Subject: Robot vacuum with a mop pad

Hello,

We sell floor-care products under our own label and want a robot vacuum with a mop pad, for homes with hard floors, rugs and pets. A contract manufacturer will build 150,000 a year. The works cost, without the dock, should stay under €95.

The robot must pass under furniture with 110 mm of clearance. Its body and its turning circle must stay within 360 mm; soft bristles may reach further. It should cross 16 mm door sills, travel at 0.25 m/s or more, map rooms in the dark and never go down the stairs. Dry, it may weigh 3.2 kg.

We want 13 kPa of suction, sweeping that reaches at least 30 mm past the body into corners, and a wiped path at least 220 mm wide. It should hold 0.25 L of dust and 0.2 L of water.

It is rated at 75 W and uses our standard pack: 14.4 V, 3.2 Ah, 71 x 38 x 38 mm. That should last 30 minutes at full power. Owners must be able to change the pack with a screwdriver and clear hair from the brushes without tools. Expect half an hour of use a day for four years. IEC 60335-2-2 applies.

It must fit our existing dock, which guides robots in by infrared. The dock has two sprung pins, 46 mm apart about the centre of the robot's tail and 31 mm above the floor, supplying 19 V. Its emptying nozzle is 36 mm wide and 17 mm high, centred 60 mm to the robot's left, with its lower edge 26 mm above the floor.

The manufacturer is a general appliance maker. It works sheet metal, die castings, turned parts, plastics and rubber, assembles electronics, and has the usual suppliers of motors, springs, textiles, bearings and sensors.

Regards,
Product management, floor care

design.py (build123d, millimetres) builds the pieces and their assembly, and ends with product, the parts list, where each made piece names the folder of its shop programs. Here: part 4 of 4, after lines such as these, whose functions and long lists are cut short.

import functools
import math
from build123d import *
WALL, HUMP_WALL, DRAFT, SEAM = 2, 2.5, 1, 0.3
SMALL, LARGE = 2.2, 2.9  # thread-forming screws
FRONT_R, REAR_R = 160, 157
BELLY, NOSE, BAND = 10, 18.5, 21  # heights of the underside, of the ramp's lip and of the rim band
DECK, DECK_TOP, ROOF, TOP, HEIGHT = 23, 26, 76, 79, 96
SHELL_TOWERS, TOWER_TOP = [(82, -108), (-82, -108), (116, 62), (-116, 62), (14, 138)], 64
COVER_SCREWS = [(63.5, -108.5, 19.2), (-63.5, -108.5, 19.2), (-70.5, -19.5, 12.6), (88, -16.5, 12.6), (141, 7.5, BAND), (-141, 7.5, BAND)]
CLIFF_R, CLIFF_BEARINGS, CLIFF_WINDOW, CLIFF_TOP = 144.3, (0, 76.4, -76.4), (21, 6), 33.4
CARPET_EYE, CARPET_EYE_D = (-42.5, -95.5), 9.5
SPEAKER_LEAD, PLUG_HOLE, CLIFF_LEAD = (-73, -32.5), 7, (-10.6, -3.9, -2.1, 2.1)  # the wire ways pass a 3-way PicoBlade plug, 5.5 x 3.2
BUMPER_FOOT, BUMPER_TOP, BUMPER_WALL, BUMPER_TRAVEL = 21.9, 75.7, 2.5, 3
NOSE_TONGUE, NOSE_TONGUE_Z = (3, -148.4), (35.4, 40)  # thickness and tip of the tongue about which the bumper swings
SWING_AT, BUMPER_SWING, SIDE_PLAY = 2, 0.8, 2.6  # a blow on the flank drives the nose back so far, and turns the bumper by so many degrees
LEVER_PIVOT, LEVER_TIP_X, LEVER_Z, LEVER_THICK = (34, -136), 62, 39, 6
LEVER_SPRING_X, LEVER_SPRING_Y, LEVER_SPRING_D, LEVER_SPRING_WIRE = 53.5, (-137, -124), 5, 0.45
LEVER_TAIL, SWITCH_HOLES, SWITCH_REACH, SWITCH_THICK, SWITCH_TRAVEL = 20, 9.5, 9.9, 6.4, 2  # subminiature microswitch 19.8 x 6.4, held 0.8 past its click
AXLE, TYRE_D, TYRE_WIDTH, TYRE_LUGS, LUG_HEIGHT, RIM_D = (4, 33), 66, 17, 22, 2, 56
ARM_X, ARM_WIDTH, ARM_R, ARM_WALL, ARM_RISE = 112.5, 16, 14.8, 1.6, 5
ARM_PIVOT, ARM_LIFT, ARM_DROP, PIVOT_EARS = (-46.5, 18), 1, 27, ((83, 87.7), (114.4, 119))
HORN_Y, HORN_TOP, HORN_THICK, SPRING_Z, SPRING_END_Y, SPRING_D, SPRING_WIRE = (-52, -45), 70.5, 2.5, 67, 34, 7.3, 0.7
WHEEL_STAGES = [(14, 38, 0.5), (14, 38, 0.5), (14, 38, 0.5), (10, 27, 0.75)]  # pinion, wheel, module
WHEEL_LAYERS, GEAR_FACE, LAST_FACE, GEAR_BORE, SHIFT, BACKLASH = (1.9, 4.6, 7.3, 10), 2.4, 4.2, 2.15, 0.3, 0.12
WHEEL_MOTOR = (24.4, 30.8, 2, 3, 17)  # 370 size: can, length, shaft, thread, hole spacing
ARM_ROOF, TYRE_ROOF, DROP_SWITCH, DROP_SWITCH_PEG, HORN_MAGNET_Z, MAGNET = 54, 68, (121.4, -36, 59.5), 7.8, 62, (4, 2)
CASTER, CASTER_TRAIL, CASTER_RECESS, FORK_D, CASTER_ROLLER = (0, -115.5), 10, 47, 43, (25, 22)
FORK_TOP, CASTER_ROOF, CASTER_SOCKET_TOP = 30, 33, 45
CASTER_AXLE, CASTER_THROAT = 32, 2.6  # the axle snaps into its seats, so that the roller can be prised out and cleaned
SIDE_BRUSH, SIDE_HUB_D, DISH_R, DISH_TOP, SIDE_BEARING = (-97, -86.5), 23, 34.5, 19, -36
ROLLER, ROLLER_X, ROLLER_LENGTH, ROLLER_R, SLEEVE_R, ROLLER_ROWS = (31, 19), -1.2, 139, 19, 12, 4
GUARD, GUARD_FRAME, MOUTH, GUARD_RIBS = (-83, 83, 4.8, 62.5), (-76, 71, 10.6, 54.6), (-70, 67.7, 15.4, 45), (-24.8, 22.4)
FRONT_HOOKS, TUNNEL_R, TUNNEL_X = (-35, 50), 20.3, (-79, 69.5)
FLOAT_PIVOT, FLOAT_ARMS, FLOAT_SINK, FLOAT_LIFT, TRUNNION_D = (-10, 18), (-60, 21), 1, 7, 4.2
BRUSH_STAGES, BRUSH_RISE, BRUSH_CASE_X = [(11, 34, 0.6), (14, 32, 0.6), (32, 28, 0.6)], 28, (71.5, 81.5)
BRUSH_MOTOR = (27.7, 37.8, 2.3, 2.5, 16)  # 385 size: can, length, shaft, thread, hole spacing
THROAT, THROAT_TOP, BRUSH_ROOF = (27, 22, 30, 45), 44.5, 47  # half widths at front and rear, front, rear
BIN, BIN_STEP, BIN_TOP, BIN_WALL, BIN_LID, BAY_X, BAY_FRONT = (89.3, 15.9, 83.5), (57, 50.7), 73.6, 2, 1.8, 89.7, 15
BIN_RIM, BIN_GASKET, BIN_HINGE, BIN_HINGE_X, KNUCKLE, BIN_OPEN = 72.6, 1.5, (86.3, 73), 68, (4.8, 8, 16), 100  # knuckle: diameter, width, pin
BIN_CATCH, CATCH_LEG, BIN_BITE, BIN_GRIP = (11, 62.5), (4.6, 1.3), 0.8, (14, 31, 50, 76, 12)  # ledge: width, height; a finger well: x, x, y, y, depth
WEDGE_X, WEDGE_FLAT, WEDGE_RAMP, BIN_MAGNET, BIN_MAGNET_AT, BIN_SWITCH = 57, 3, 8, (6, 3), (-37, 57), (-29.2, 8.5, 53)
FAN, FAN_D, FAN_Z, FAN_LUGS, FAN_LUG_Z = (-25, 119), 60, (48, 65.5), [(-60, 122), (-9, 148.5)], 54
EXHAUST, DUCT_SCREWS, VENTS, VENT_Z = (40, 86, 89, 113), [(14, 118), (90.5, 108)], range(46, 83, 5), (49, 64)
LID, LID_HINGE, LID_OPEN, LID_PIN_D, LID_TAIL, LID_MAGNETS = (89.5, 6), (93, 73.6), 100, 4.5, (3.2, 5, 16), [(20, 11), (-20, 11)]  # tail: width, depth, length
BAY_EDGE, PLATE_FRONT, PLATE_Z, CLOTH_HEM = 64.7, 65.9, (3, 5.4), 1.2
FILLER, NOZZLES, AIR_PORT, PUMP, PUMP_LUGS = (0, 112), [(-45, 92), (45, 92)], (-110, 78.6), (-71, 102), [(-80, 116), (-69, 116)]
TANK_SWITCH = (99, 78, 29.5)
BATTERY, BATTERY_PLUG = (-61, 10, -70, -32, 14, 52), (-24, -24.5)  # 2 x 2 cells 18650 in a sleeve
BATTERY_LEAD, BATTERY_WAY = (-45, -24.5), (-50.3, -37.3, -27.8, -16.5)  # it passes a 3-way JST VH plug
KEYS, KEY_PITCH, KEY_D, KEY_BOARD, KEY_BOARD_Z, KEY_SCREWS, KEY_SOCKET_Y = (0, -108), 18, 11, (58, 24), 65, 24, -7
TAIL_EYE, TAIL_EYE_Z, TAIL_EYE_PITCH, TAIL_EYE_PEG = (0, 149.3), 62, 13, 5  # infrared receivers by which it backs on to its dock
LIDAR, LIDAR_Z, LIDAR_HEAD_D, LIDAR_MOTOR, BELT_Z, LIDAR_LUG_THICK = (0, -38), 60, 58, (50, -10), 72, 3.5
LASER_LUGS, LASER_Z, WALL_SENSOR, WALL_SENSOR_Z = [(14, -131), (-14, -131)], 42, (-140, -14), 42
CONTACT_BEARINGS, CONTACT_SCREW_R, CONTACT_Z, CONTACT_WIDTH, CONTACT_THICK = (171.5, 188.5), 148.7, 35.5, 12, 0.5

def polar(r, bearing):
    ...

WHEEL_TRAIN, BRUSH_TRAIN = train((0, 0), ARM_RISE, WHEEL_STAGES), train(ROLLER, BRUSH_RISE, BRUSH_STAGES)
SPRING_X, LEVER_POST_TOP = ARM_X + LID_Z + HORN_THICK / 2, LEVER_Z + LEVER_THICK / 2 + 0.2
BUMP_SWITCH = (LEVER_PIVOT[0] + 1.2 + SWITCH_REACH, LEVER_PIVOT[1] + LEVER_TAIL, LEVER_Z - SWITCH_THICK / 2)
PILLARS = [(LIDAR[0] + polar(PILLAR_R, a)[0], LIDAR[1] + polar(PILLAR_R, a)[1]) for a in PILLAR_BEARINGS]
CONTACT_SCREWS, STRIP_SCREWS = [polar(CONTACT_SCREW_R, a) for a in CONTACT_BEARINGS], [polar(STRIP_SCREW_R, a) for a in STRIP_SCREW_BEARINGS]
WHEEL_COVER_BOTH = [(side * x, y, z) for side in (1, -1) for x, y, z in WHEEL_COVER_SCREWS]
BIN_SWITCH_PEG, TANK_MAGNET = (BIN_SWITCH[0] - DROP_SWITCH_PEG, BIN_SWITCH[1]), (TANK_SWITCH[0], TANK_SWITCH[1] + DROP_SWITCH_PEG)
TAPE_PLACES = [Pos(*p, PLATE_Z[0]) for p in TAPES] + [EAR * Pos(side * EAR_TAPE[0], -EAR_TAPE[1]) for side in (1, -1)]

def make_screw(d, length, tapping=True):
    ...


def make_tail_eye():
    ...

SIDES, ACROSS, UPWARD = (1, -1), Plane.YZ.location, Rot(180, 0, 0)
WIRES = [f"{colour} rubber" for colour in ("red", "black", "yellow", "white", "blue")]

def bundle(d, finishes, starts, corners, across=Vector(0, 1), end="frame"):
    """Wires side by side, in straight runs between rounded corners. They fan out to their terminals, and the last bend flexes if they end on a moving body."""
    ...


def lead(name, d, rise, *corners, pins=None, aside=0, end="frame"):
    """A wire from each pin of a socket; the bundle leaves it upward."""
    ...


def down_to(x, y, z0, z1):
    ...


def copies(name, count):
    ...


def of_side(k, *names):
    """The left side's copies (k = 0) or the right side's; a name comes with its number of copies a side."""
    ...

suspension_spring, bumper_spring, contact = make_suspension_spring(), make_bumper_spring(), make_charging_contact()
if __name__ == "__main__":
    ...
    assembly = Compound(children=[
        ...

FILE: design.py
        Pos(*WALL_SENSOR, WALL_SENSOR_Z + 2) * make_screw(SMALL, 9.5),  # Wall sensor screw-1
        Pos(*TAIL_EYE) * make_tail_eye(),  # Dock receiver-1
        Pos(*TAIL_EYE, TAIL_EYE_Z + 2) * make_screw(SMALL, 9.5),  # Dock receiver screw-1
        *[Rot(0, 0, a) * Pos(0, -CONTACT_SCREW_R, CONTACT_Z) * contact for a in CONTACT_BEARINGS],  # Charging contact
        *[Pos(*p, CONTACT_Z + CONTACT_THICK) * make_screw(SMALL, 6.5) for p in CONTACT_SCREWS],  # Contact screw
    ])

    def made(name, material, finish, folder=None, **more):
        return {name: {"folder": folder or name.lower().replace(" ", "_"), "material": material, "finish": finish, **more}}

    def bought(name, what, finish=None, grams=None, **more):
        return {name: {"bought": what, **({"finish": finish} if finish else {}), **({"grams": grams} if grams else {}), **more}}

    def tapped(size):
        return [{"male": False, "d": size[3], "pitch": {3: 0.5, 2.5: 0.45}[size[3]], "from": [0, s * size[4] / 2, 0], "to": [0, s * size[4] / 2, -4]} for s in SIDES]

    def put(names, way, travel, **more):
        return {"put": [names] if isinstance(names, str) else names, "from": list(way), "travel": travel, **more}

    def hinge(name, on, at, axis, **more):
        return {"name": name, "type": "hinge", "on": on, "moves": name, "at": list(at), "axis": list(axis), **more}

    BLACK, WHITE, GREY, ORANGE, GEAR, SMOKED = "#1f1f21 plastic", "#f1f1f1 plastic", "#3a3a3c plastic", "#d8703c plastic", "#ece8dc plastic", "#141418 plastic"
    POM, UP, DOWN, LEFT, RIGHT, AHEAD, BEHIND = "acetal (POM)", (0, 0, 1), (0, 0, -1), (1, 0, 0), (-1, 0, 0), (0, -1, 0), (0, 1, 0)
    WHEEL_MOTOR_NAME, BRUSH_MOTOR_NAME = "DC motor 370, 14.4 V 5 W, 6000 rpm, with Hall encoder", "DC motor 385, 14.4 V 12 W, 9000 rpm"
    SIDE_MOTOR_NAME, FAN_NAME = "DC gear motor 14.4 V 2 W, 180 rpm", "brushless motor with suction impeller and driver, 14.4 V 50 W, 13 kPa"
    LIDAR_NAME, TAPE_NAME, FILTER_NAME = "lidar unit with DC motor, 5 V 2 W", "hook-and-loop tape 30 x 8", "pleated washable filter 100 x 34 with foam frame, seal and pull tab"

    pieces = {}
    for entry in [
        *(made(n, "ABS", BLACK) for n in ("Chassis", "Bottom cover", "Left wheel cover", "Right wheel cover", "Battery hatch", "Roller plug", "Brush housing", "Brush gear cover", "Water tank", "Mop plate", "Air duct", "Exhaust hood")),
        *(made(n, "ABS", WHITE) for n in ("Top shell", "Turret cap", "Bumper", "Bumper strip")), made("Lid", "PC", WHITE),
        *(made(n, "PA6-GF30", "#29292b plastic") for n in ("Left gear case", "Right gear case", "Left gear lid", "Right gear lid", "Wheel hub")),
        *(made(n, POM, GEAR) for n in ("Third gear", "Axle gear", "Brush step gear", "Roller gear", "Bumper lever")),
        *(made(n, "PA6", GEAR) for n in ("Wheel pinion", "Brush pinion", "Brush idler")),
        made("First gear", POM, GEAR, "step_gear"), made("Second gear", POM, GEAR, "step_gear"),
        made("Cliff window", "PC", "#3b3638 plastic"), made("Laser window", "PC", SMOKED), made("Wall window", "PC", SMOKED),
        made("Tyre", "TPE", "#39393b rubber"), made("Caster fork", POM, "#2e2e30 plastic"), made("Caster roller", "PA6", GREY),
        made("Side brush hub", "PA6", BLACK), made("Brush guard", "ABS", "#2b2b2d plastic"), made("Floor lip", "TPE", "#18181a rubber"),
        made("Roller core", "ABS", ORANGE), made("Roller sleeve", "TPE", ORANGE), made("Roller end cap", "PA6", GREY),
        made("Dust bin", "ABS", "clear"), made("Bin lid", "ABS", "clear"), made("Keys", "silicone", "#cfd1d4 plastic"),
        *(made(n, "silicone", "grey rubber") for n in ("Bellows", "Inlet flap", "Emptying flap", "Filler plug", "Drip nozzle", "Air port")),
        *(made(n, "foam", "black foam") for n in ("Exhaust foam", "Fan gasket", "Port seal", "Bin gasket", "Battery pad")),
        made("Mop cloth", "fabric", "#9b9b9b fabric"),
        made("Axle", "cold-heading steel C10C", "zinc steel"), made("Caster stem", "cold-heading steel C10C", "zinc steel"),
        made("Suspension spring", "stainless steel 304", "stainless steel"), made("Bumper spring", "stainless steel 304", "stainless steel"),
        made("Charging contact", "brass C260", "nickel"), made("Main board", "FR4", "green"), made("Key board", "FR4", "green"),
        *(bought(f"{n} screw", "TAPPING 2.9x9.5", "blackened steel") for n in ("Cover", "Shell", "Fan", "Board", "Lidar")),
        *(bought(f"{n} screw", "TAPPING 2.2x9.5", "blackened steel") for n in ("Wheel cover", "Hatch", "Cap", "Strip", "Lever", "Gear lid", "Side gearmotor", "Brush cover", "Pump", "Laser", "Wall sensor", "Dock receiver")),
        *(bought(f"{n} screw", "TAPPING 2.2x6.5") for n in ("Key board", "Contact", "Drop switch", "Hall switch", "Battery plug")), bought("Switch screw", "TAPPING 2.2x13"), bought("Duct screw", "TAPPING 2.9x13"),
        bought("Wheel motor screw", "ISO7045 M3x5"), bought("Brush motor screw", "ISO7045 M2.5x5"),  # both with a thread-locking patch
        bought("Gear pin", "ISO2338 2x16"), bought("Brush gear pin", "ISO2338 2x12"), *(bought(f"{n} magnet", "MAGNET 4x2") for n in ("Lid", "Chassis", "Horn", "Tank")),
        bought("Bin magnet", "MAGNET 6x3"), bought("Bin hinge pin", "ISO2338 2x16"), bought("Caster axle", f"ISO2338 3x{CASTER_AXLE}"),
        *(bought(n, f"steel pin 3 x {length}, knurled at one end", "steel", grams) for n, length, grams in (("Pivot pin", 35, 1.9), ("Roller stub", 12, 0.7))),
        bought("Lever washer", "ISO7089 M2.5"), bought("Axle clip", "DIN6799 2.3"), bought("Caster clip", "DIN6799 3.2"),
        *(bought(f"{n} bearing {ring} ring", f"BEARING {size}") for n, size in (("Axle", 684), ("Roller", 686)) for ring in ("outer", "inner")),
        bought("Wheel motor", WHEEL_MOTOR_NAME, "zinc steel", 55, threads=tapped(WHEEL_MOTOR)), bought("Wheel motor rotor", WHEEL_MOTOR_NAME, "steel", 2), bought("Wheel encoder", WHEEL_MOTOR_NAME, "green plastic", 3),
        bought("Brush motor", BRUSH_MOTOR_NAME, "zinc steel", 83, threads=tapped(BRUSH_MOTOR)), bought("Brush motor rotor", BRUSH_MOTOR_NAME, "steel", 2),
        bought("Side gearmotor", SIDE_MOTOR_NAME, "zinc steel", 62), bought("Side gearmotor shaft", SIDE_MOTOR_NAME, GEAR, 3, material=POM),
        bought("Fan housing", FAN_NAME, GREY, 110), bought("Fan impeller", FAN_NAME, "aluminium", 30),
        bought("Lidar base", LIDAR_NAME, BLACK, 95), bought("Lidar head", LIDAR_NAME, SMOKED, 48), bought("Lidar motor rotor", LIDAR_NAME, GEAR, 6),
        bought("Lidar belt", "round belt 1.6", "orange rubber", 1, material="rubber"),
        bought("Battery", "lithium-ion pack 4S 18650, 14.4 V 3200 mAh, with protection board and thermistor", "blue plastic", 210),
        bought("Pump", "diaphragm air pump 5 V 1 W", GREY, 25), bought("Speaker", "speaker 13 mm 8 ohm 0.5 W", "steel", 2),
        *(bought(f"Bumper switch{part}", "lever microswitch 30 V 0.1 A", finish, grams) for part, finish, grams in (("", BLACK, 1.6), (" actuator", "steel", 0.2))),
        *(bought(f"{n} switch", "Hall sensor 3.3 V", BLACK, 0.5) for n in ("Drop", "Bin", "Tank")), bought("Battery plug", "wire-to-wire connector, 3 ways, 10 A", "white plastic", 2),
        bought("Dock receiver", "twin infrared receiver 38 kHz 3.3 V", SMOKED, 2),
        bought("Cliff sensor", "infrared reflective sensor 3.3 V", BLACK, 3), bought("Wall sensor", "infrared distance sensor 3.3 V", BLACK, 3),
        bought("Carpet sensor", "ultrasonic sensor 300 kHz 3.3 V", SMOKED, 3), bought("Obstacle laser", "line-laser obstacle sensor with infrared dock receivers 3.3 V", BLACK, 18),
        bought("Filter", FILTER_NAME, "white paper", 11, material="foam"), bought("Filter seal", FILTER_NAME, "black foam", 1, material="foam"),
        bought("Bristle tuft", "nylon bristle tuft", "#55555a plastic", 0.6, material="PA6", flexible=True),
        bought("Bristle row", "row of nylon bristle tufts with their staples", "#121212 plastic", 2, material="PA6", flexible=True),
        bought("Hook tape", TAPE_NAME, "white fabric", 0.2, material="fabric"), bought("Loop tape", TAPE_NAME, "white fabric", 0.2, material="fabric"),
        *(bought(f"Edge {n} tape", "hook-and-loop tape 220 x 10", "white fabric", 1, material="fabric") for n in ("hook", "loop")),
        bought("Cloth hem", "polyester overlock thread", "#c9c9c9 fabric", 0.6, material="fabric"),
    ]:
        pieces.update(entry)

    bodies, joints, joins, couples, stops, springs, followers, drives, order = {"frame": ["Chassis-1"]}, [], [], [], [], [], [], [], []

    # Wheel modules and bumper levers
    for k, (side, name) in enumerate(zip(SIDES, ("left", "right"))):
        n, out, inward = k + 1, (side, 0, 0), (-side, 0, 0)
        case, lid, cover = (f"{name.title()} {piece}-1" for piece in ("gear case", "gear lid", "wheel cover"))
        outer, inner, pins = (of_side(k, group) for group in (("Axle bearing outer ring", 2), ("Axle bearing inner ring", 2), ("Gear pin", 3)))
        gears = of_side(k, "Wheel pinion", "First gear", "Second gear", "Third gear", "Axle gear")
        shafts = [f"{name} {shaft}" for shaft in ("motor", "first gear", "second gear", "third gear", "wheel")]
        arm = f"{name} arm"
        bodies[arm] = [case, lid, *outer, *pins, *of_side(k, "Wheel motor", "Wheel encoder", "Horn magnet", ("Wheel motor screw", 2), ("Gear lid screw", 4))]
        bodies.update({shaft: [gear] for shaft, gear in zip(shafts, gears)})
        bodies[shafts[0]] += of_side(k, "Wheel motor rotor")
        bodies[shafts[4]] += [*inner, *of_side(k, "Axle", "Wheel hub", "Tyre", "Axle clip")]
        joints.append(hinge(arm, "frame", (side * 100, *ARM_PIVOT), RIGHT, range=[-ARM_LIFT, ARM_DROP], lifted=True))
        joints += [hinge(shaft, arm, (side * (ARM_X + w), AXLE[0] + u, AXLE[1] + v), LEFT) for shaft, (u, v, _), w in zip(shafts, WHEEL_TRAIN, (0, *WHEEL_LAYERS[:3], -5))]
        couples += [{"follows": shafts[i], "drive": shafts[i + 1], "ratio": -wheel / pinion, "between": gears[i : i + 2]} for i, (pinion, wheel, _) in reversed(list(enumerate(WHEEL_STAGES)))]
        drives.append({"joint": shafts[4], "by": of_side(k, "Wheel motor", "Wheel motor rotor"), "rated": 0.2, "peak": 0.5, "speed": 520})
        stops += [{"joint": arm, "at": -ARM_LIFT, "between": [case, "Chassis-1"]}, {"joint": arm, "at": ARM_DROP, "between": [lid, "Chassis-1"]}]
        springs.append({"copy": f"Suspension spring-{n}", "from": [arm, [side * SPRING_X, HORN_Y[1], SPRING_Z]], "to": ["frame", [side * SPRING_X, SPRING_END_Y, SPRING_Z]]})
        joins += [[copy, case, "press"] for copy in outer + pins] + [[copy, f"Axle-{n}", "press"] for copy in inner]
        joins += [[gears[0], f"Wheel motor rotor-{n}", "press"], [f"Tyre-{n}", f"Wheel hub-{n}", "overmould"], [f"Pivot pin-{n}", cover, "press"], [f"Horn magnet-{n}", lid, "glue"]]
        # "poured": a tyre, the roller's sleeve and the floor lip are injection moulded over their piece
        order.append({"group": f"{name} wheel", "steps": [{"put": [f"Wheel hub-{n}"]}, {"put": [f"Tyre-{n}"], "in_place": "poured"}]})
        order.append({"group": f"{name} wheel module", "steps": [
            {"put": [case]}, put([outer[0], inner[0]], out, 20), put(pins, out, 20),
            put(of_side(k, "Wheel motor", "Wheel motor rotor", "Wheel encoder"), inward, 15), put(of_side(k, ("Wheel motor screw", 2)), out, 20),
            # An anvil in the empty collar backs the first bearing for the axle; the second is pressed on by both its rings, with the axle's head on the anvil
            *(put(gear, out, 20) for gear in gears), put(f"Axle-{n}", out, 40), put([outer[1], inner[1]], inward, 20),
            put(lid, out, 15), put(of_side(k, ("Gear lid screw", 4)), out, 12), put(f"Horn magnet-{n}", out, 8),
            put(f"@{name} wheel", inward, 60), put(f"Axle clip-{n}", (0, 0, -side), 8), put(cover, DOWN, 25), put(f"Pivot pin-{n}", inward, 45), *[put("Speaker-1", UP, 10)] * k]})
        lever_name = f"{name} lever"
        bodies[lever_name] = [f"Bumper lever-{n}"]
        joints.append(hinge(lever_name, "frame", (side * LEVER_PIVOT[0], LEVER_PIVOT[1], LEVER_Z), (0, 0, side), range=[0, 8]))
        followers.append({"joint": lever_name, "between": [f"Bumper lever-{n}", "Bumper-1"], "toward": -1})
        body, copy = f"{name} switch", f"Bumper switch actuator-{n}"
        bodies[body] = [copy]
        joints.append({"name": body, "type": "slide", "on": "frame", "moves": body, "at": [side * BUMP_SWITCH[0], BUMP_SWITCH[1], LEVER_Z], "axis": inward, "range": [0, SWITCH_TRAVEL]})
        followers.append({"joint": body, "between": [copy, f"Bumper lever-{n}"], "toward": 1})
        stops += [{"joint": body, "at": at, "between": [copy, f"Bumper switch-{n}"]} for at in (0, SWITCH_TRAVEL)]
        springs.append({"copy": f"Bumper spring-{n}", "from": [lever_name, [side * LEVER_SPRING_X, LEVER_SPRING_Y[0], LEVER_Z]], "to": ["frame", [side * LEVER_SPRING_X, LEVER_SPRING_Y[1], LEVER_Z]]})

    # Brush module
    brush_gears, brush_shafts = ["Brush pinion-1", "Brush step gear-1", "Brush idler-1", "Roller gear-1"], ["brush motor", "brush step gear", "brush idler", "roller"]
    bodies["brush float"] = ["Brush housing-1", "Brush gear cover-1", "Brush motor-1", "Roller bearing outer ring-1", "Roller end cap-1", "Brush guard-1", "Floor lip-1",
                             *copies("Brush cover screw", 2), *copies("Brush motor screw", 2), *copies("Brush gear pin", 2)]
    bodies.update({shaft: [gear] for shaft, gear in zip(brush_shafts, brush_gears)})
    bodies["brush motor"].append("Brush motor rotor-1")
    bodies["roller"] += ["Roller bearing inner ring-1", "Roller core-1", "Roller sleeve-1", "Roller plug-1", "Roller stub-1", *copies("Bristle row", ROLLER_ROWS)]
    joints.append(hinge("brush float", "frame", (0, *FLOAT_PIVOT), LEFT, range=[-FLOAT_SINK, FLOAT_LIFT], holds_by="load", lifted=True))
    joints += [hinge(shaft, "brush float", (BRUSH_CASE_X[0], y, z), LEFT) for shaft, (y, z, _) in zip(brush_shafts, BRUSH_TRAIN)]
    couples += [{"follows": brush_shafts[i], "drive": brush_shafts[i + 1], "ratio": -wheel / pinion, "between": brush_gears[i : i + 2]} for i, (pinion, wheel, _) in reversed(list(enumerate(BRUSH_STAGES)))]
    stops += [{"joint": "brush float", "at": -FLOAT_SINK, "between": ["Brush housing-1", "Bottom cover-1"]}, {"joint": "brush float", "at": FLOAT_LIFT, "between": ["Brush housing-1", "Chassis-1"]}]
    joins += [[copy, "Brush housing-1", "press"] for copy in ("Roller bearing outer ring-1", *copies("Brush gear pin", 2))] + [[copy, "Roller core-1", "press"] for copy in copies("Bristle row", ROLLER_ROWS)]
    joins += [["Brush pinion-1", "Brush motor rotor-1", "press"], ["Roller gear-1", "Roller bearing inner ring-1", "press"], ["Roller sleeve-1", "Roller core-1", "overmould"], ["Roller plug-1", "Roller core-1", "weld"],
              ["Roller stub-1", "Roller plug-1", "press"], ["Brush guard-1", "Brush housing-1", "snap"], ["Floor lip-1", "Brush guard-1", "overmould"]]

    # Caster, side brush, fan, lidar, bumper and lid
    bodies.update({
        "caster": ["Caster fork-1", "Caster stem-1", "Caster clip-1", "Caster axle-1"], "caster roller": ["Caster roller-1"],
        "side brush": ["Side gearmotor shaft-1", "Side brush hub-1", *copies("Bristle tuft", 2)], "fan": ["Fan impeller-1"],
        "lidar": ["Lidar head-1"], "lidar motor": ["Lidar motor rotor-1"], "lid": ["Lid-1", *copies("Lid magnet", 2)], "bin lid": ["Bin lid-1", "Bin gasket-1"],
        "bumper": ["Bumper-1", "Bumper strip-1", "Laser window-1", "Wall window-1", *copies("Strip screw", len(STRIP_SCREWS))]})
    joints += [
        hinge("caster", "frame", (*CASTER, CASTER_ROOF), UP), hinge("caster roller", "caster", (0, CASTER[1] + CASTER_TRAIL, CASTER_ROLLER[0] / 2), LEFT),
        hinge("side brush", "frame", (*SIDE_BRUSH, DECK_TOP), UP), hinge("fan", "frame", (*FAN, FAN_Z[1]), UP),
        hinge("lidar", "frame", (*LIDAR, LIDAR_Z + 5), UP), hinge("lidar motor", "frame", (LIDAR[0] + LIDAR_MOTOR[0], LIDAR[1] + LIDAR_MOTOR[1], LIDAR_Z), UP),
        hinge("lid", "frame", (0, *LID_HINGE), RIGHT, range=[0, LID_OPEN], holds_by="hand"),  # and magnets keep it shut
        hinge("bin lid", "frame", (0, *BIN_HINGE), RIGHT, range=[0, BIN_OPEN], holds_by="hand", after={"lid": LID_OPEN, "bin catch": 6}),
        # Struck on a flank, the bumper rocks on the far lug: its tongue slides back and turns, and the near lever trips first
        {"name": "bumper", "type": "turn-slide", "on": "frame", "moves": "bumper", "at": [0, NOSE_TONGUE[1] - 2, sum(NOSE_TONGUE_Z) / 2], "axis": BEHIND, "about": UP,
         "range": {"slide": [0, BUMPER_TRAVEL], "turn": [-BUMPER_SWING, BUMPER_SWING]}, "after": {"bumper.slide": SWING_AT}}]
    limbs = [{"name": "bin catch", "of": "Bin lid-1", "box": [[-12, BIN[1] - 4, BIN_CATCH[1] - 3], [12, BIN[1] + 0.2, BIN_TOP - 0.5]], "at": [0, BIN[1] - 0.8, BIN_TOP - 0.5], "axis": RIGHT, "range": [0, 6]}]
    couples.append({"follows": "lidar motor", "drive": "lidar", "between": ["Lidar motor rotor-1", "Lidar head-1"], "belt": "Lidar belt-1"})
    stops += [{"joint": "bin lid", "at": BIN_OPEN, "between": ["Bin lid-1", "Dust bin-1"]}]
    stops += [{"joint": "bumper.slide", "at": at, "between": ["Bumper-1", "Chassis-1"]} for at in (0, BUMPER_TRAVEL)]
    stops += [{"joint": "lid", "at": at, "between": ["Lid-1", "Chassis-1"]} for at in (0, LID_OPEN)]
    drives += [
        {"joint": "roller", "by": ["Brush motor-1", "Brush motor rotor-1"], "rated": 0.05, "peak": 0.14, "speed": 7800},
        {"joint": "side brush", "by": ["Side gearmotor-1", "Side gearmotor shaft-1"], "rated": 0.03, "peak": 0.08, "speed": 1080},
        {"joint": "fan", "by": ["Fan housing-1", "Fan impeller-1"], "rated": 0.01, "peak": 0.015, "speed": 210000},
        {"joint": "lidar", "by": ["Lidar base-1", "Lidar motor rotor-1"], "rated": 0.004, "peak": 0.01, "speed": 1980}]
    hooks, loops = ([*copies(f"{n.title()} tape", len(TAPE_PLACES)), f"Edge {n} tape-1"] for n in ("hook", "loop"))
    joins += [["Caster stem-1", "Caster fork-1", "press"], ["Caster axle-1", "Caster fork-1", "snap"],
              ["Side brush hub-1", "Side gearmotor shaft-1", "snap"], *([copy, "Side brush hub-1", "glue"] for copy in copies("Bristle tuft", 2)),
              ["Laser window-1", "Bumper-1", "glue"], ["Wall window-1", "Bumper-1", "glue"], ["Speaker-1", "Right wheel cover-1", "glue"], ["Battery pad-1", "Battery hatch-1", "glue"],
              ["Carpet sensor-1", "Chassis-1", "glue"], ["Air port-1", "Chassis-1", "snap"], ["Air duct-1", "Chassis-1", "weld"], ["Exhaust foam-1", "Air duct-1", "glue"], ["Fan gasket-1", "Air duct-1", "glue"],
              *([f"{piece} magnet-{n}", f"{piece}-1", "glue"] for piece in ("Lid", "Chassis") for n in (1, 2)),
              ["Dust bin-1", "Chassis-1", "rests"],  # and is wedged in its bay by its two foam seals
              *([copy, "Dust bin-1", "press"] for copy in copies("Bin hinge pin", 2)), ["Bin gasket-1", "Bin lid-1", "glue"], ["Bin magnet-1", "Dust bin-1", "glue"], ["Tank magnet-1", "Water tank-1", "glue"],
              *([copy, "Chassis-1", "press"] for copy in copies("Cliff sensor", 3)), ["Filter-1", "Dust bin-1", "press"], ["Port seal-1", "Dust bin-1", "glue"], ["Inlet flap-1", "Dust bin-1", "stake"], ["Emptying flap-1", "Dust bin-1", "stake"],
              ["Water tank-1", "Mop plate-1", "weld"], ["Water tank-1", "Bottom cover-1", "snap"], ["Filler plug-1", "Water tank-1", "snap"], *([copy, "Mop plate-1", "snap"] for copy in copies("Drip nozzle", 2)),
              *([copy, "Mop plate-1", "glue"] for copy in hooks), *([copy, "Mop cloth-1", "sew"] for copy in (*loops, "Cloth hem-1"))]

    order += [
        {"group": "roller", "steps": [{"put": ["Roller core-1"]}, {"put": ["Roller sleeve-1"], "in_place": "poured"}, put("Roller plug-1", RIGHT, 10), put("Roller stub-1", RIGHT, 10),
                                      # The tufting machine sets the tufts one by one, each along its own hole
                                      {"put": copies("Bristle row", ROLLER_ROWS), "in_place": "threaded"}, put("Roller end cap-1", RIGHT, 10)]},
        {"group": "brush module", "steps": [
            {"put": ["Brush housing-1"]}, put(["Roller bearing outer ring-1", "Roller bearing inner ring-1"], LEFT, 15), put(copies("Brush gear pin", 2), LEFT, 20),
            put(["Brush motor-1", "Brush motor rotor-1"], RIGHT, 12), put(copies("Brush motor screw", 2), LEFT, 20), *(put(gear, LEFT, 25) for gear in brush_gears),
            put("Brush gear cover-1", LEFT, 10), put(copies("Brush cover screw", 2), LEFT, 12)]},
        {"group": "guard", "steps": [{"put": ["Brush guard-1"]}, {"put": ["Floor lip-1"], "in_place": "poured"}]},
        {"group": "caster roller", "steps": [{"put": ["Caster roller-1"]}, put("Caster axle-1", LEFT, 40)]},
        {"group": "caster", "steps": [{"put": ["Caster fork-1"]}, put("Caster stem-1", DOWN, 45), put("@caster roller", DOWN, 25)]},
        {"group": "side brush", "steps": [{"put": ["Side brush hub-1"]}, put(copies("Bristle tuft", 2), (*polar(1, SIDE_BEARING), 0), 12)]},
        {"group": "top", "steps": [{"put": ["Top shell-1"]}, put("Turret cap-1", UP, 10), put(copies("Cap screw", len(PILLARS)), DOWN, 20), put("Keys-1", DOWN, 15), put("Key board-1", DOWN, 15), put(copies("Key board screw", 2), DOWN, 15)]},
        {"group": "bumper", "steps": [{"put": ["Bumper-1"]}, put("Laser window-1", BEHIND, 20), put("Wall window-1", LEFT, 20)]},
        {"group": "hatch", "steps": [{"put": ["Battery hatch-1"]}, put("Battery pad-1", UP, 10)]},
        {"group": "bin lid", "steps": [{"put": ["Bin lid-1"]}, put("Bin gasket-1", DOWN, 20)]},
        {"group": "bin", "steps": [{"put": ["Dust bin-1"]}, put("Inlet flap-1", UP, 30), put("Bin magnet-1", UP, 25), put("Emptying flap-1", BEHIND, 10), put("@bin lid", UP, 20),
                                   put("Bin hinge pin-1", LEFT, 20), put("Bin hinge pin-2", RIGHT, 20), put("Port seal-1", BEHIND, 10), put(["Filter-1", "Filter seal-1"], BEHIND, 15)]},
        {"group": "lid", "steps": [{"put": ["Lid-1"]}, put(copies("Lid magnet", 2), DOWN, 5)]},
        {"group": "mop", "steps": [{"put": ["Mop plate-1"]}, put(copies("Drip nozzle", 2), UP, 10), put("Water tank-1", UP, 10), put("Filler plug-1", UP, 10), put("Tank magnet-1", UP, 10),
                                   *(put([hook, loop], DOWN, 5) for hook, loop in zip(hooks, loops)), put("Mop cloth-1", DOWN, 15), {"put": ["Cloth hem-1"], "in_place": "threaded"}]},
        {"put": ["Chassis-1"]}, put("Air duct-1", UP, 55), put(copies("Chassis magnet", 2), UP, 5), put("Air port-1", DOWN, 15), put("Battery plug-1", DOWN, 15), put("Battery plug screw-1", DOWN, 15),
        put("Carpet sensor-1", DOWN, 20), put(copies("Cliff sensor", 3), DOWN, 20), put("@caster", DOWN, 45), put("Caster clip-1", AHEAD, 8),
        put("@brush module", DOWN, 60), put("@left wheel module", DOWN, 75), put("@right wheel module", DOWN, 75), put(copies("Wheel cover screw", len(WHEEL_COVER_BOTH)), DOWN, 20),
        put(copies("Suspension spring", 2), UP, 20), put(copies("Drop switch", 2), UP, 20), put(copies("Drop switch screw", 2), UP, 20),
        *(put([f"Bumper switch-{n}", f"Bumper switch actuator-{n}"], UP, 20) for n in (1, 2)), put(copies("Switch screw", 2), UP, 20),
        put(copies("Bumper lever", 2), UP, 20), put(copies("Lever washer", 2), UP, 20), put(copies("Lever screw", 2), UP, 20), put(copies("Bumper spring", 2), UP, 20),
        put(["Side gearmotor-1", "Side gearmotor shaft-1"], UP, 40), put(copies("Side gearmotor screw", 2), UP, 40),
        put(copies("Charging contact", 2), UP, 20), put(copies("Contact screw", 2), UP, 20), put("Pump-1", UP, 30), put(copies("Pump screw", 2), UP, 20),
        put("Fan gasket-1", UP, 30), put(["Fan housing-1", "Fan impeller-1"], UP, 40), put(copies("Fan screw", 2), UP, 30),
        put("Exhaust foam-1", UP, 30), put("Exhaust hood-1", UP, 35), put(copies("Duct screw", 2), UP, 35),
        put("Obstacle laser-1", UP, 20), put(copies("Laser screw", 2), UP, 25), put("Wall sensor-1", UP, 30), put("Wall sensor screw-1", UP, 30),
        put("Dock receiver-1", UP, 20), put("Dock receiver screw-1", UP, 25), put(["Bin switch-1", "Tank switch-1"], UP, 55), put(copies("Hall switch screw", 2), UP, 55),
        put("Main board-1", UP, 30), put(copies("Board screw", 4), UP, 20),
        put(["Lidar base-1", "Lidar head-1", "Lidar motor rotor-1"], UP, 40), put(copies("Lidar screw", 4), UP, 40),
        {"put": ["Lidar belt-1"], "in_place": "wound"},  # an endless belt, stretched over its pulleys

        put("Bellows-1", UP, 40), put("@bin", UP, 60), put("@lid", UP, 15), put("@bumper", UP, 80), put("@top", UP, 80), put(copies("Shell screw", len(SHELL_TOWERS)), DOWN, 60),
        put(copies("Cliff window", 3), DOWN, 20), put("Bottom cover-1", DOWN, 30), put(copies("Cover screw", len(COVER_SCREWS)), DOWN, 20),
        put("Bumper strip-1", DOWN, 25), put(copies("Strip screw", len(STRIP_SCREWS)), DOWN, 20),
        {"put": ["@roller"], "path": [[-4.3, 0, 0], [0, 0, -45]]}, put("@guard", DOWN, 25) | {"turn": {"at": [0, GUARD[2], 9], "axis": [1, 0, 0], "angle": -10}}, put("@side brush", DOWN, 25), put("Battery-1", DOWN, 55), put("@hatch", DOWN, 15), put(copies("Hatch screw", 4), DOWN, 20), put("@mop", BEHIND, 120)]

    # Rails: BAT 14.4 V from the pack through its 10 A plugs and the 8 A fuse F1. VBAT, 6.2 A running and 8.7 A with every motor stalled on a low pack, behind the main switch Q1.
    # +5V 2 A and +3V3 2 A from step-downs U1 and U2, fed by VBAT or by the dock. DOCK 19 V 1.5 A from the contacts through fuse F3 to charger U10, which holds 1 A and 16.8 V by itself and wakes a flat pack.
    # The power key closes Q1, and controller U3 holds it shut. The key, a low pack or U3's watchdog opens it, which cuts every drive and sensor; U3 also stops the drives on a hanging wheel or a cliff.
    # Each lead is named for its socket; the dock's two are soldered to the contacts. Bridges U6 to U9 limit and report their current, so that U3 finds a jam, reverses and stops: wheels 0.7 A for 2 s at most, roller 1.8 A, side brush 0.4 A.
    # Pump and lidar motor: switches Q3 and Q4. Fan: its own driver behind fuse F2, 4.2 A at most, with speed lines to U3. Lidar and obstacle laser: serial ports of the mapping module A1, which also feeds amplifier U5 and the speaker.
    # Wheel encoders, cliff, wall and carpet sensors, dock receivers, bumper switches, the Hall switches of the wheels, the bin and the tank, and the keys: inputs of U3.
    outlet, contact_top, cliff_lead = Vector(PUMP[0] - 22, PUMP[1], DECK_TOP + 9), CONTACT_Z + CONTACT_THICK + 0.8, sum(CLIFF_LEAD[:2]) / 2
    cables = [
        *lead("battery", 2, 70.5, *down_to(*BATTERY_LEAD, 70.5, DECK - 4), (BATTERY_PLUG[0] - 12, BATTERY_PLUG[1], DECK - 4)),
        *bundle(2, WIRES[:3], None, [(-3, BATTERY[3] - 1, DECK - 4), (-3, BATTERY_PLUG[1], DECK - 4), (BATTERY_PLUG[0] + 12, BATTERY_PLUG[1], DECK - 4)], Vector(UP)),
        *lead("roller", 1.3, 67, *down_to(53, -66, 67, 37), (16, -45, 37), (16, -9, 47), (TUNNEL_X[1] - BRUSH_MOTOR[1], -9, 47), end="brush float"),
        *lead("side brush", 1, 71, (-72, -100.5, 71), *down_to(-93, -90, 69.5, 62)),
        *lead("lidar", 0.8, 64, (39, -64.1, 64)),
        *lead("fan", 1.4, 68.5, (-38.5, -45, 64), (-70, -27, 64), (-98, -15, 73), (-98, 22, 73), (-98, 50, 69.5), (-98, 109, 69.5), (-80, FAN[1], 72.5), (FAN[0] - 19, FAN[1], 72.5)),
        *lead("pump", 0.8, 63.5, (-19, -66, 56.5), (-19, -42, 56.5), (-72, -29, 57), (-101.5, -20, 68), (-101.5, -5, 72), (-101.5, 18, 72), (-101, 102, 54), *down_to(-62, PUMP[1], 50, DECK_TOP + 13)),
        *lead("dock", 1.6, 65, (-33, -70, 61), (-35, -48, 59), (-74, -33, 59), (-104, -22, 67), (-104, -5, 72), (-104, 18, 72), (-104, 96, 65), (-72, 127, 45), (-50, 138, 42.5), (-22, 144, 42.5), (-6, 141, 42.5), (6, 144.8, contact_top), (19, 147.5, contact_top), pins=[1], aside=1),
        *lead("dock", 1.6, 62.5, (-36, -70, 57), (-38, -50, 56), (-75, -36, 56), (-106.5, -24, 66.5), (-106.5, -7, 72), (-106.5, 18, 72), (-106.5, 95, 63), (-73, 128, 41), (-45, 140, contact_top), (-25, 146.6, contact_top), pins=[0], aside=-1),
        *lead("front cliff", 0.8, 63, *down_to(-27, -141, 63, 40.3), *down_to(cliff_lead, -CLIFF_R, 40.3, CLIFF_TOP)),
        *lead("wall", 0.8, 70, (-70, -109.5, 70), (-90, -97, 70), (-113, -83, 68), (-131, -67, 61), (-143, -45, 59), *down_to(-146, WALL_SENSOR[1], 59, WALL_SENSOR_Z + 11)),
        *lead("bin", 0.8, 57.3, (-12, -55, 57.3), (-16, -12, 57.3), (-21, -4, 62), *down_to(*BIN_SWITCH_PEG, 62, BIN_SWITCH[2] + 2)),
        *lead("tank", 0.8, 66, (74, -60, 66), (98, -15, 73), (98, 20, 73), (99, 50, 66), *down_to(*TANK_MAGNET, 60, TANK_SWITCH[2] + 2)),
        *lead("tail", 0.8, 71, (72, -68, 71), (102, -15, 73), (102, 20, 73), (102, 50, 69.5), (99, 106, 71), (60, 134, 71), (26, 147.5, 67), (TAIL_EYE[0] + 10, TAIL_EYE[1], 67)),
        *lead("laser", 0.8, 67, *down_to(14, -141, 67, LASER_Z + 17)),
        *lead("carpet", 0.8, 63, *down_to(-1, -75.2, 63, 42), *down_to(*CARPET_EYE, 38, DECK)),
        *lead("speaker", 0.8, 60, (20, -100, 60), (-20, -93, 62), (-50, -95, 66), (-66, -86, 64), *down_to(-69.5, -72, 60, 31), *down_to(*SPEAKER_LEAD, 31, BELLY + WALL + 4.5)),
        # The keys' lead is 160 long and lies in a loop, so that it is plugged in with the top shell held clear
        *lead("keys", 0.8, 60, (-8, -133, 68), (-40, -122, 70), (-56, -102, 70), (-44, -90, 70), (-34, -104, 59), *down_to(KEYS[0], KEYS[1] + KEY_SOCKET_Y, 56.5, KEY_BOARD_Z)),
        *bundle(4, ["clear"], [outlet], [outlet, *down_to(-105.5, PUMP[1], outlet.Z, 59.6), *down_to(*AIR_PORT, 59.6, DECK_TOP + 7)])]
    for side, name in zip(SIDES, ("left", "right")):
        eye, (x, y, z) = Vector(cliff_lead, -CLIFF_R).rotate(Axis.Z, side * CLIFF_BEARINGS[1]), DROP_SWITCH
        cables += [
            *lead(f"{name} wheel", 1, 68, *down_to(side * 68.5, -48, 68, 45.6), (side * (ARM_X - WHEEL_MOTOR[1] - 3), -48, 45.6), end=f"{name} arm"),
            *lead(f"{name} cliff", 0.8, 62, (side * 77, -98, 62), (side * 84, -68, 58.5), (side * 134, -64.5, 58), *down_to(eye.X, eye.Y, 50, CLIFF_TOP)),
            *lead(f"{name} drop", 0.8, 65.5, (side * 78, -98, 65.5), (side * 88, -71, 65), (side * x, -62, 67.5), *down_to(side * x, y + DROP_SWITCH_PEG, 67.5, z + 2)),
            *lead(f"{name} bumper", 0.8, 62, *down_to(side * 46, -137, 62, 47.2), *down_to(side * 43, BUMP_SWITCH[1], 47.2, BUMP_SWITCH[2] + SWITCH_THICK))]

    product = {
        "name": "Robot vacuum with mop pad", "yearly": 150000, "pieces": pieces, "bodies": bodies, "joins": joins, "joints": joints, "stops": stops,
        "couples": couples, "followers": followers, "limbs": limbs, "springs": springs, "drives": drives, "cables": cables, "order": order,
        "bends": [["Bellows-1", "Brush housing-1"]],  # the bellows' collar moves with the throat
        "rolls": {"along": AHEAD, "wheels": [["left wheel", "Tyre-1"], ["right wheel", "Tyre-2"], ["caster roller", "Caster roller-1"]]},
        "show": [{"move": {"roll": 300, "side brush": 1080, "roller": 2160, "lidar": 1440, "fan": 3600}, "seconds": 2.2, "steady": True},
                 {"move": {"bumper.slide": SWING_AT, "brush float": FLOAT_LIFT}, "seconds": 0.3}, {"move": {"bumper.turn": BUMPER_SWING}, "seconds": 0.2}, {"move": {"bumper.turn": 0}, "seconds": 0.2},
                 {"move": {"bumper.slide": 0, "brush float": 0, "caster": 180, "roll": 150, "side brush": 1620, "roller": 3240, "lidar": 2160, "fan": 5400}, "seconds": 1.2},
                 {"move": {"left arm": ARM_DROP, "right arm": ARM_DROP}, "seconds": 0.5}, {"move": {"left arm": 0, "right arm": 0}, "seconds": 0.5},
                 {"move": {"lid": LID_OPEN, "bin catch": 6}, "seconds": 0.6}, {"move": {"bin lid": 70}, "seconds": 0.4}, {"move": {"bin lid": 0}, "seconds": 0.4}, {"move": {"lid": 0, "bin catch": 0}, "seconds": 0.5}],
        "spec": {"size": [2 * FRONT_R, None, HEIGHT], "volts": 14.4, "watts": 75,
                 "grams": 2800,
                 "loads": [{"joint": "left wheel", "newton_metres": 0.5}, {"joint": "roller", "newton_metres": 0.14}],
                 "flows": [{"of": "air", "bar": 0.13, "in": [0, sum(THROAT[2:]) / 2, THROAT_TOP - 2], "out": [VENTS[3], 138, sum(VENT_Z) / 2], "bore": 12},
                           {"of": "water", "bar": 0.01, "in": [*FILLER, PLATE_Z[1] + 6], "out": [*NOZZLES[0], PLATE_Z[0] + 0.3], "bore": 0.7}]},
    }
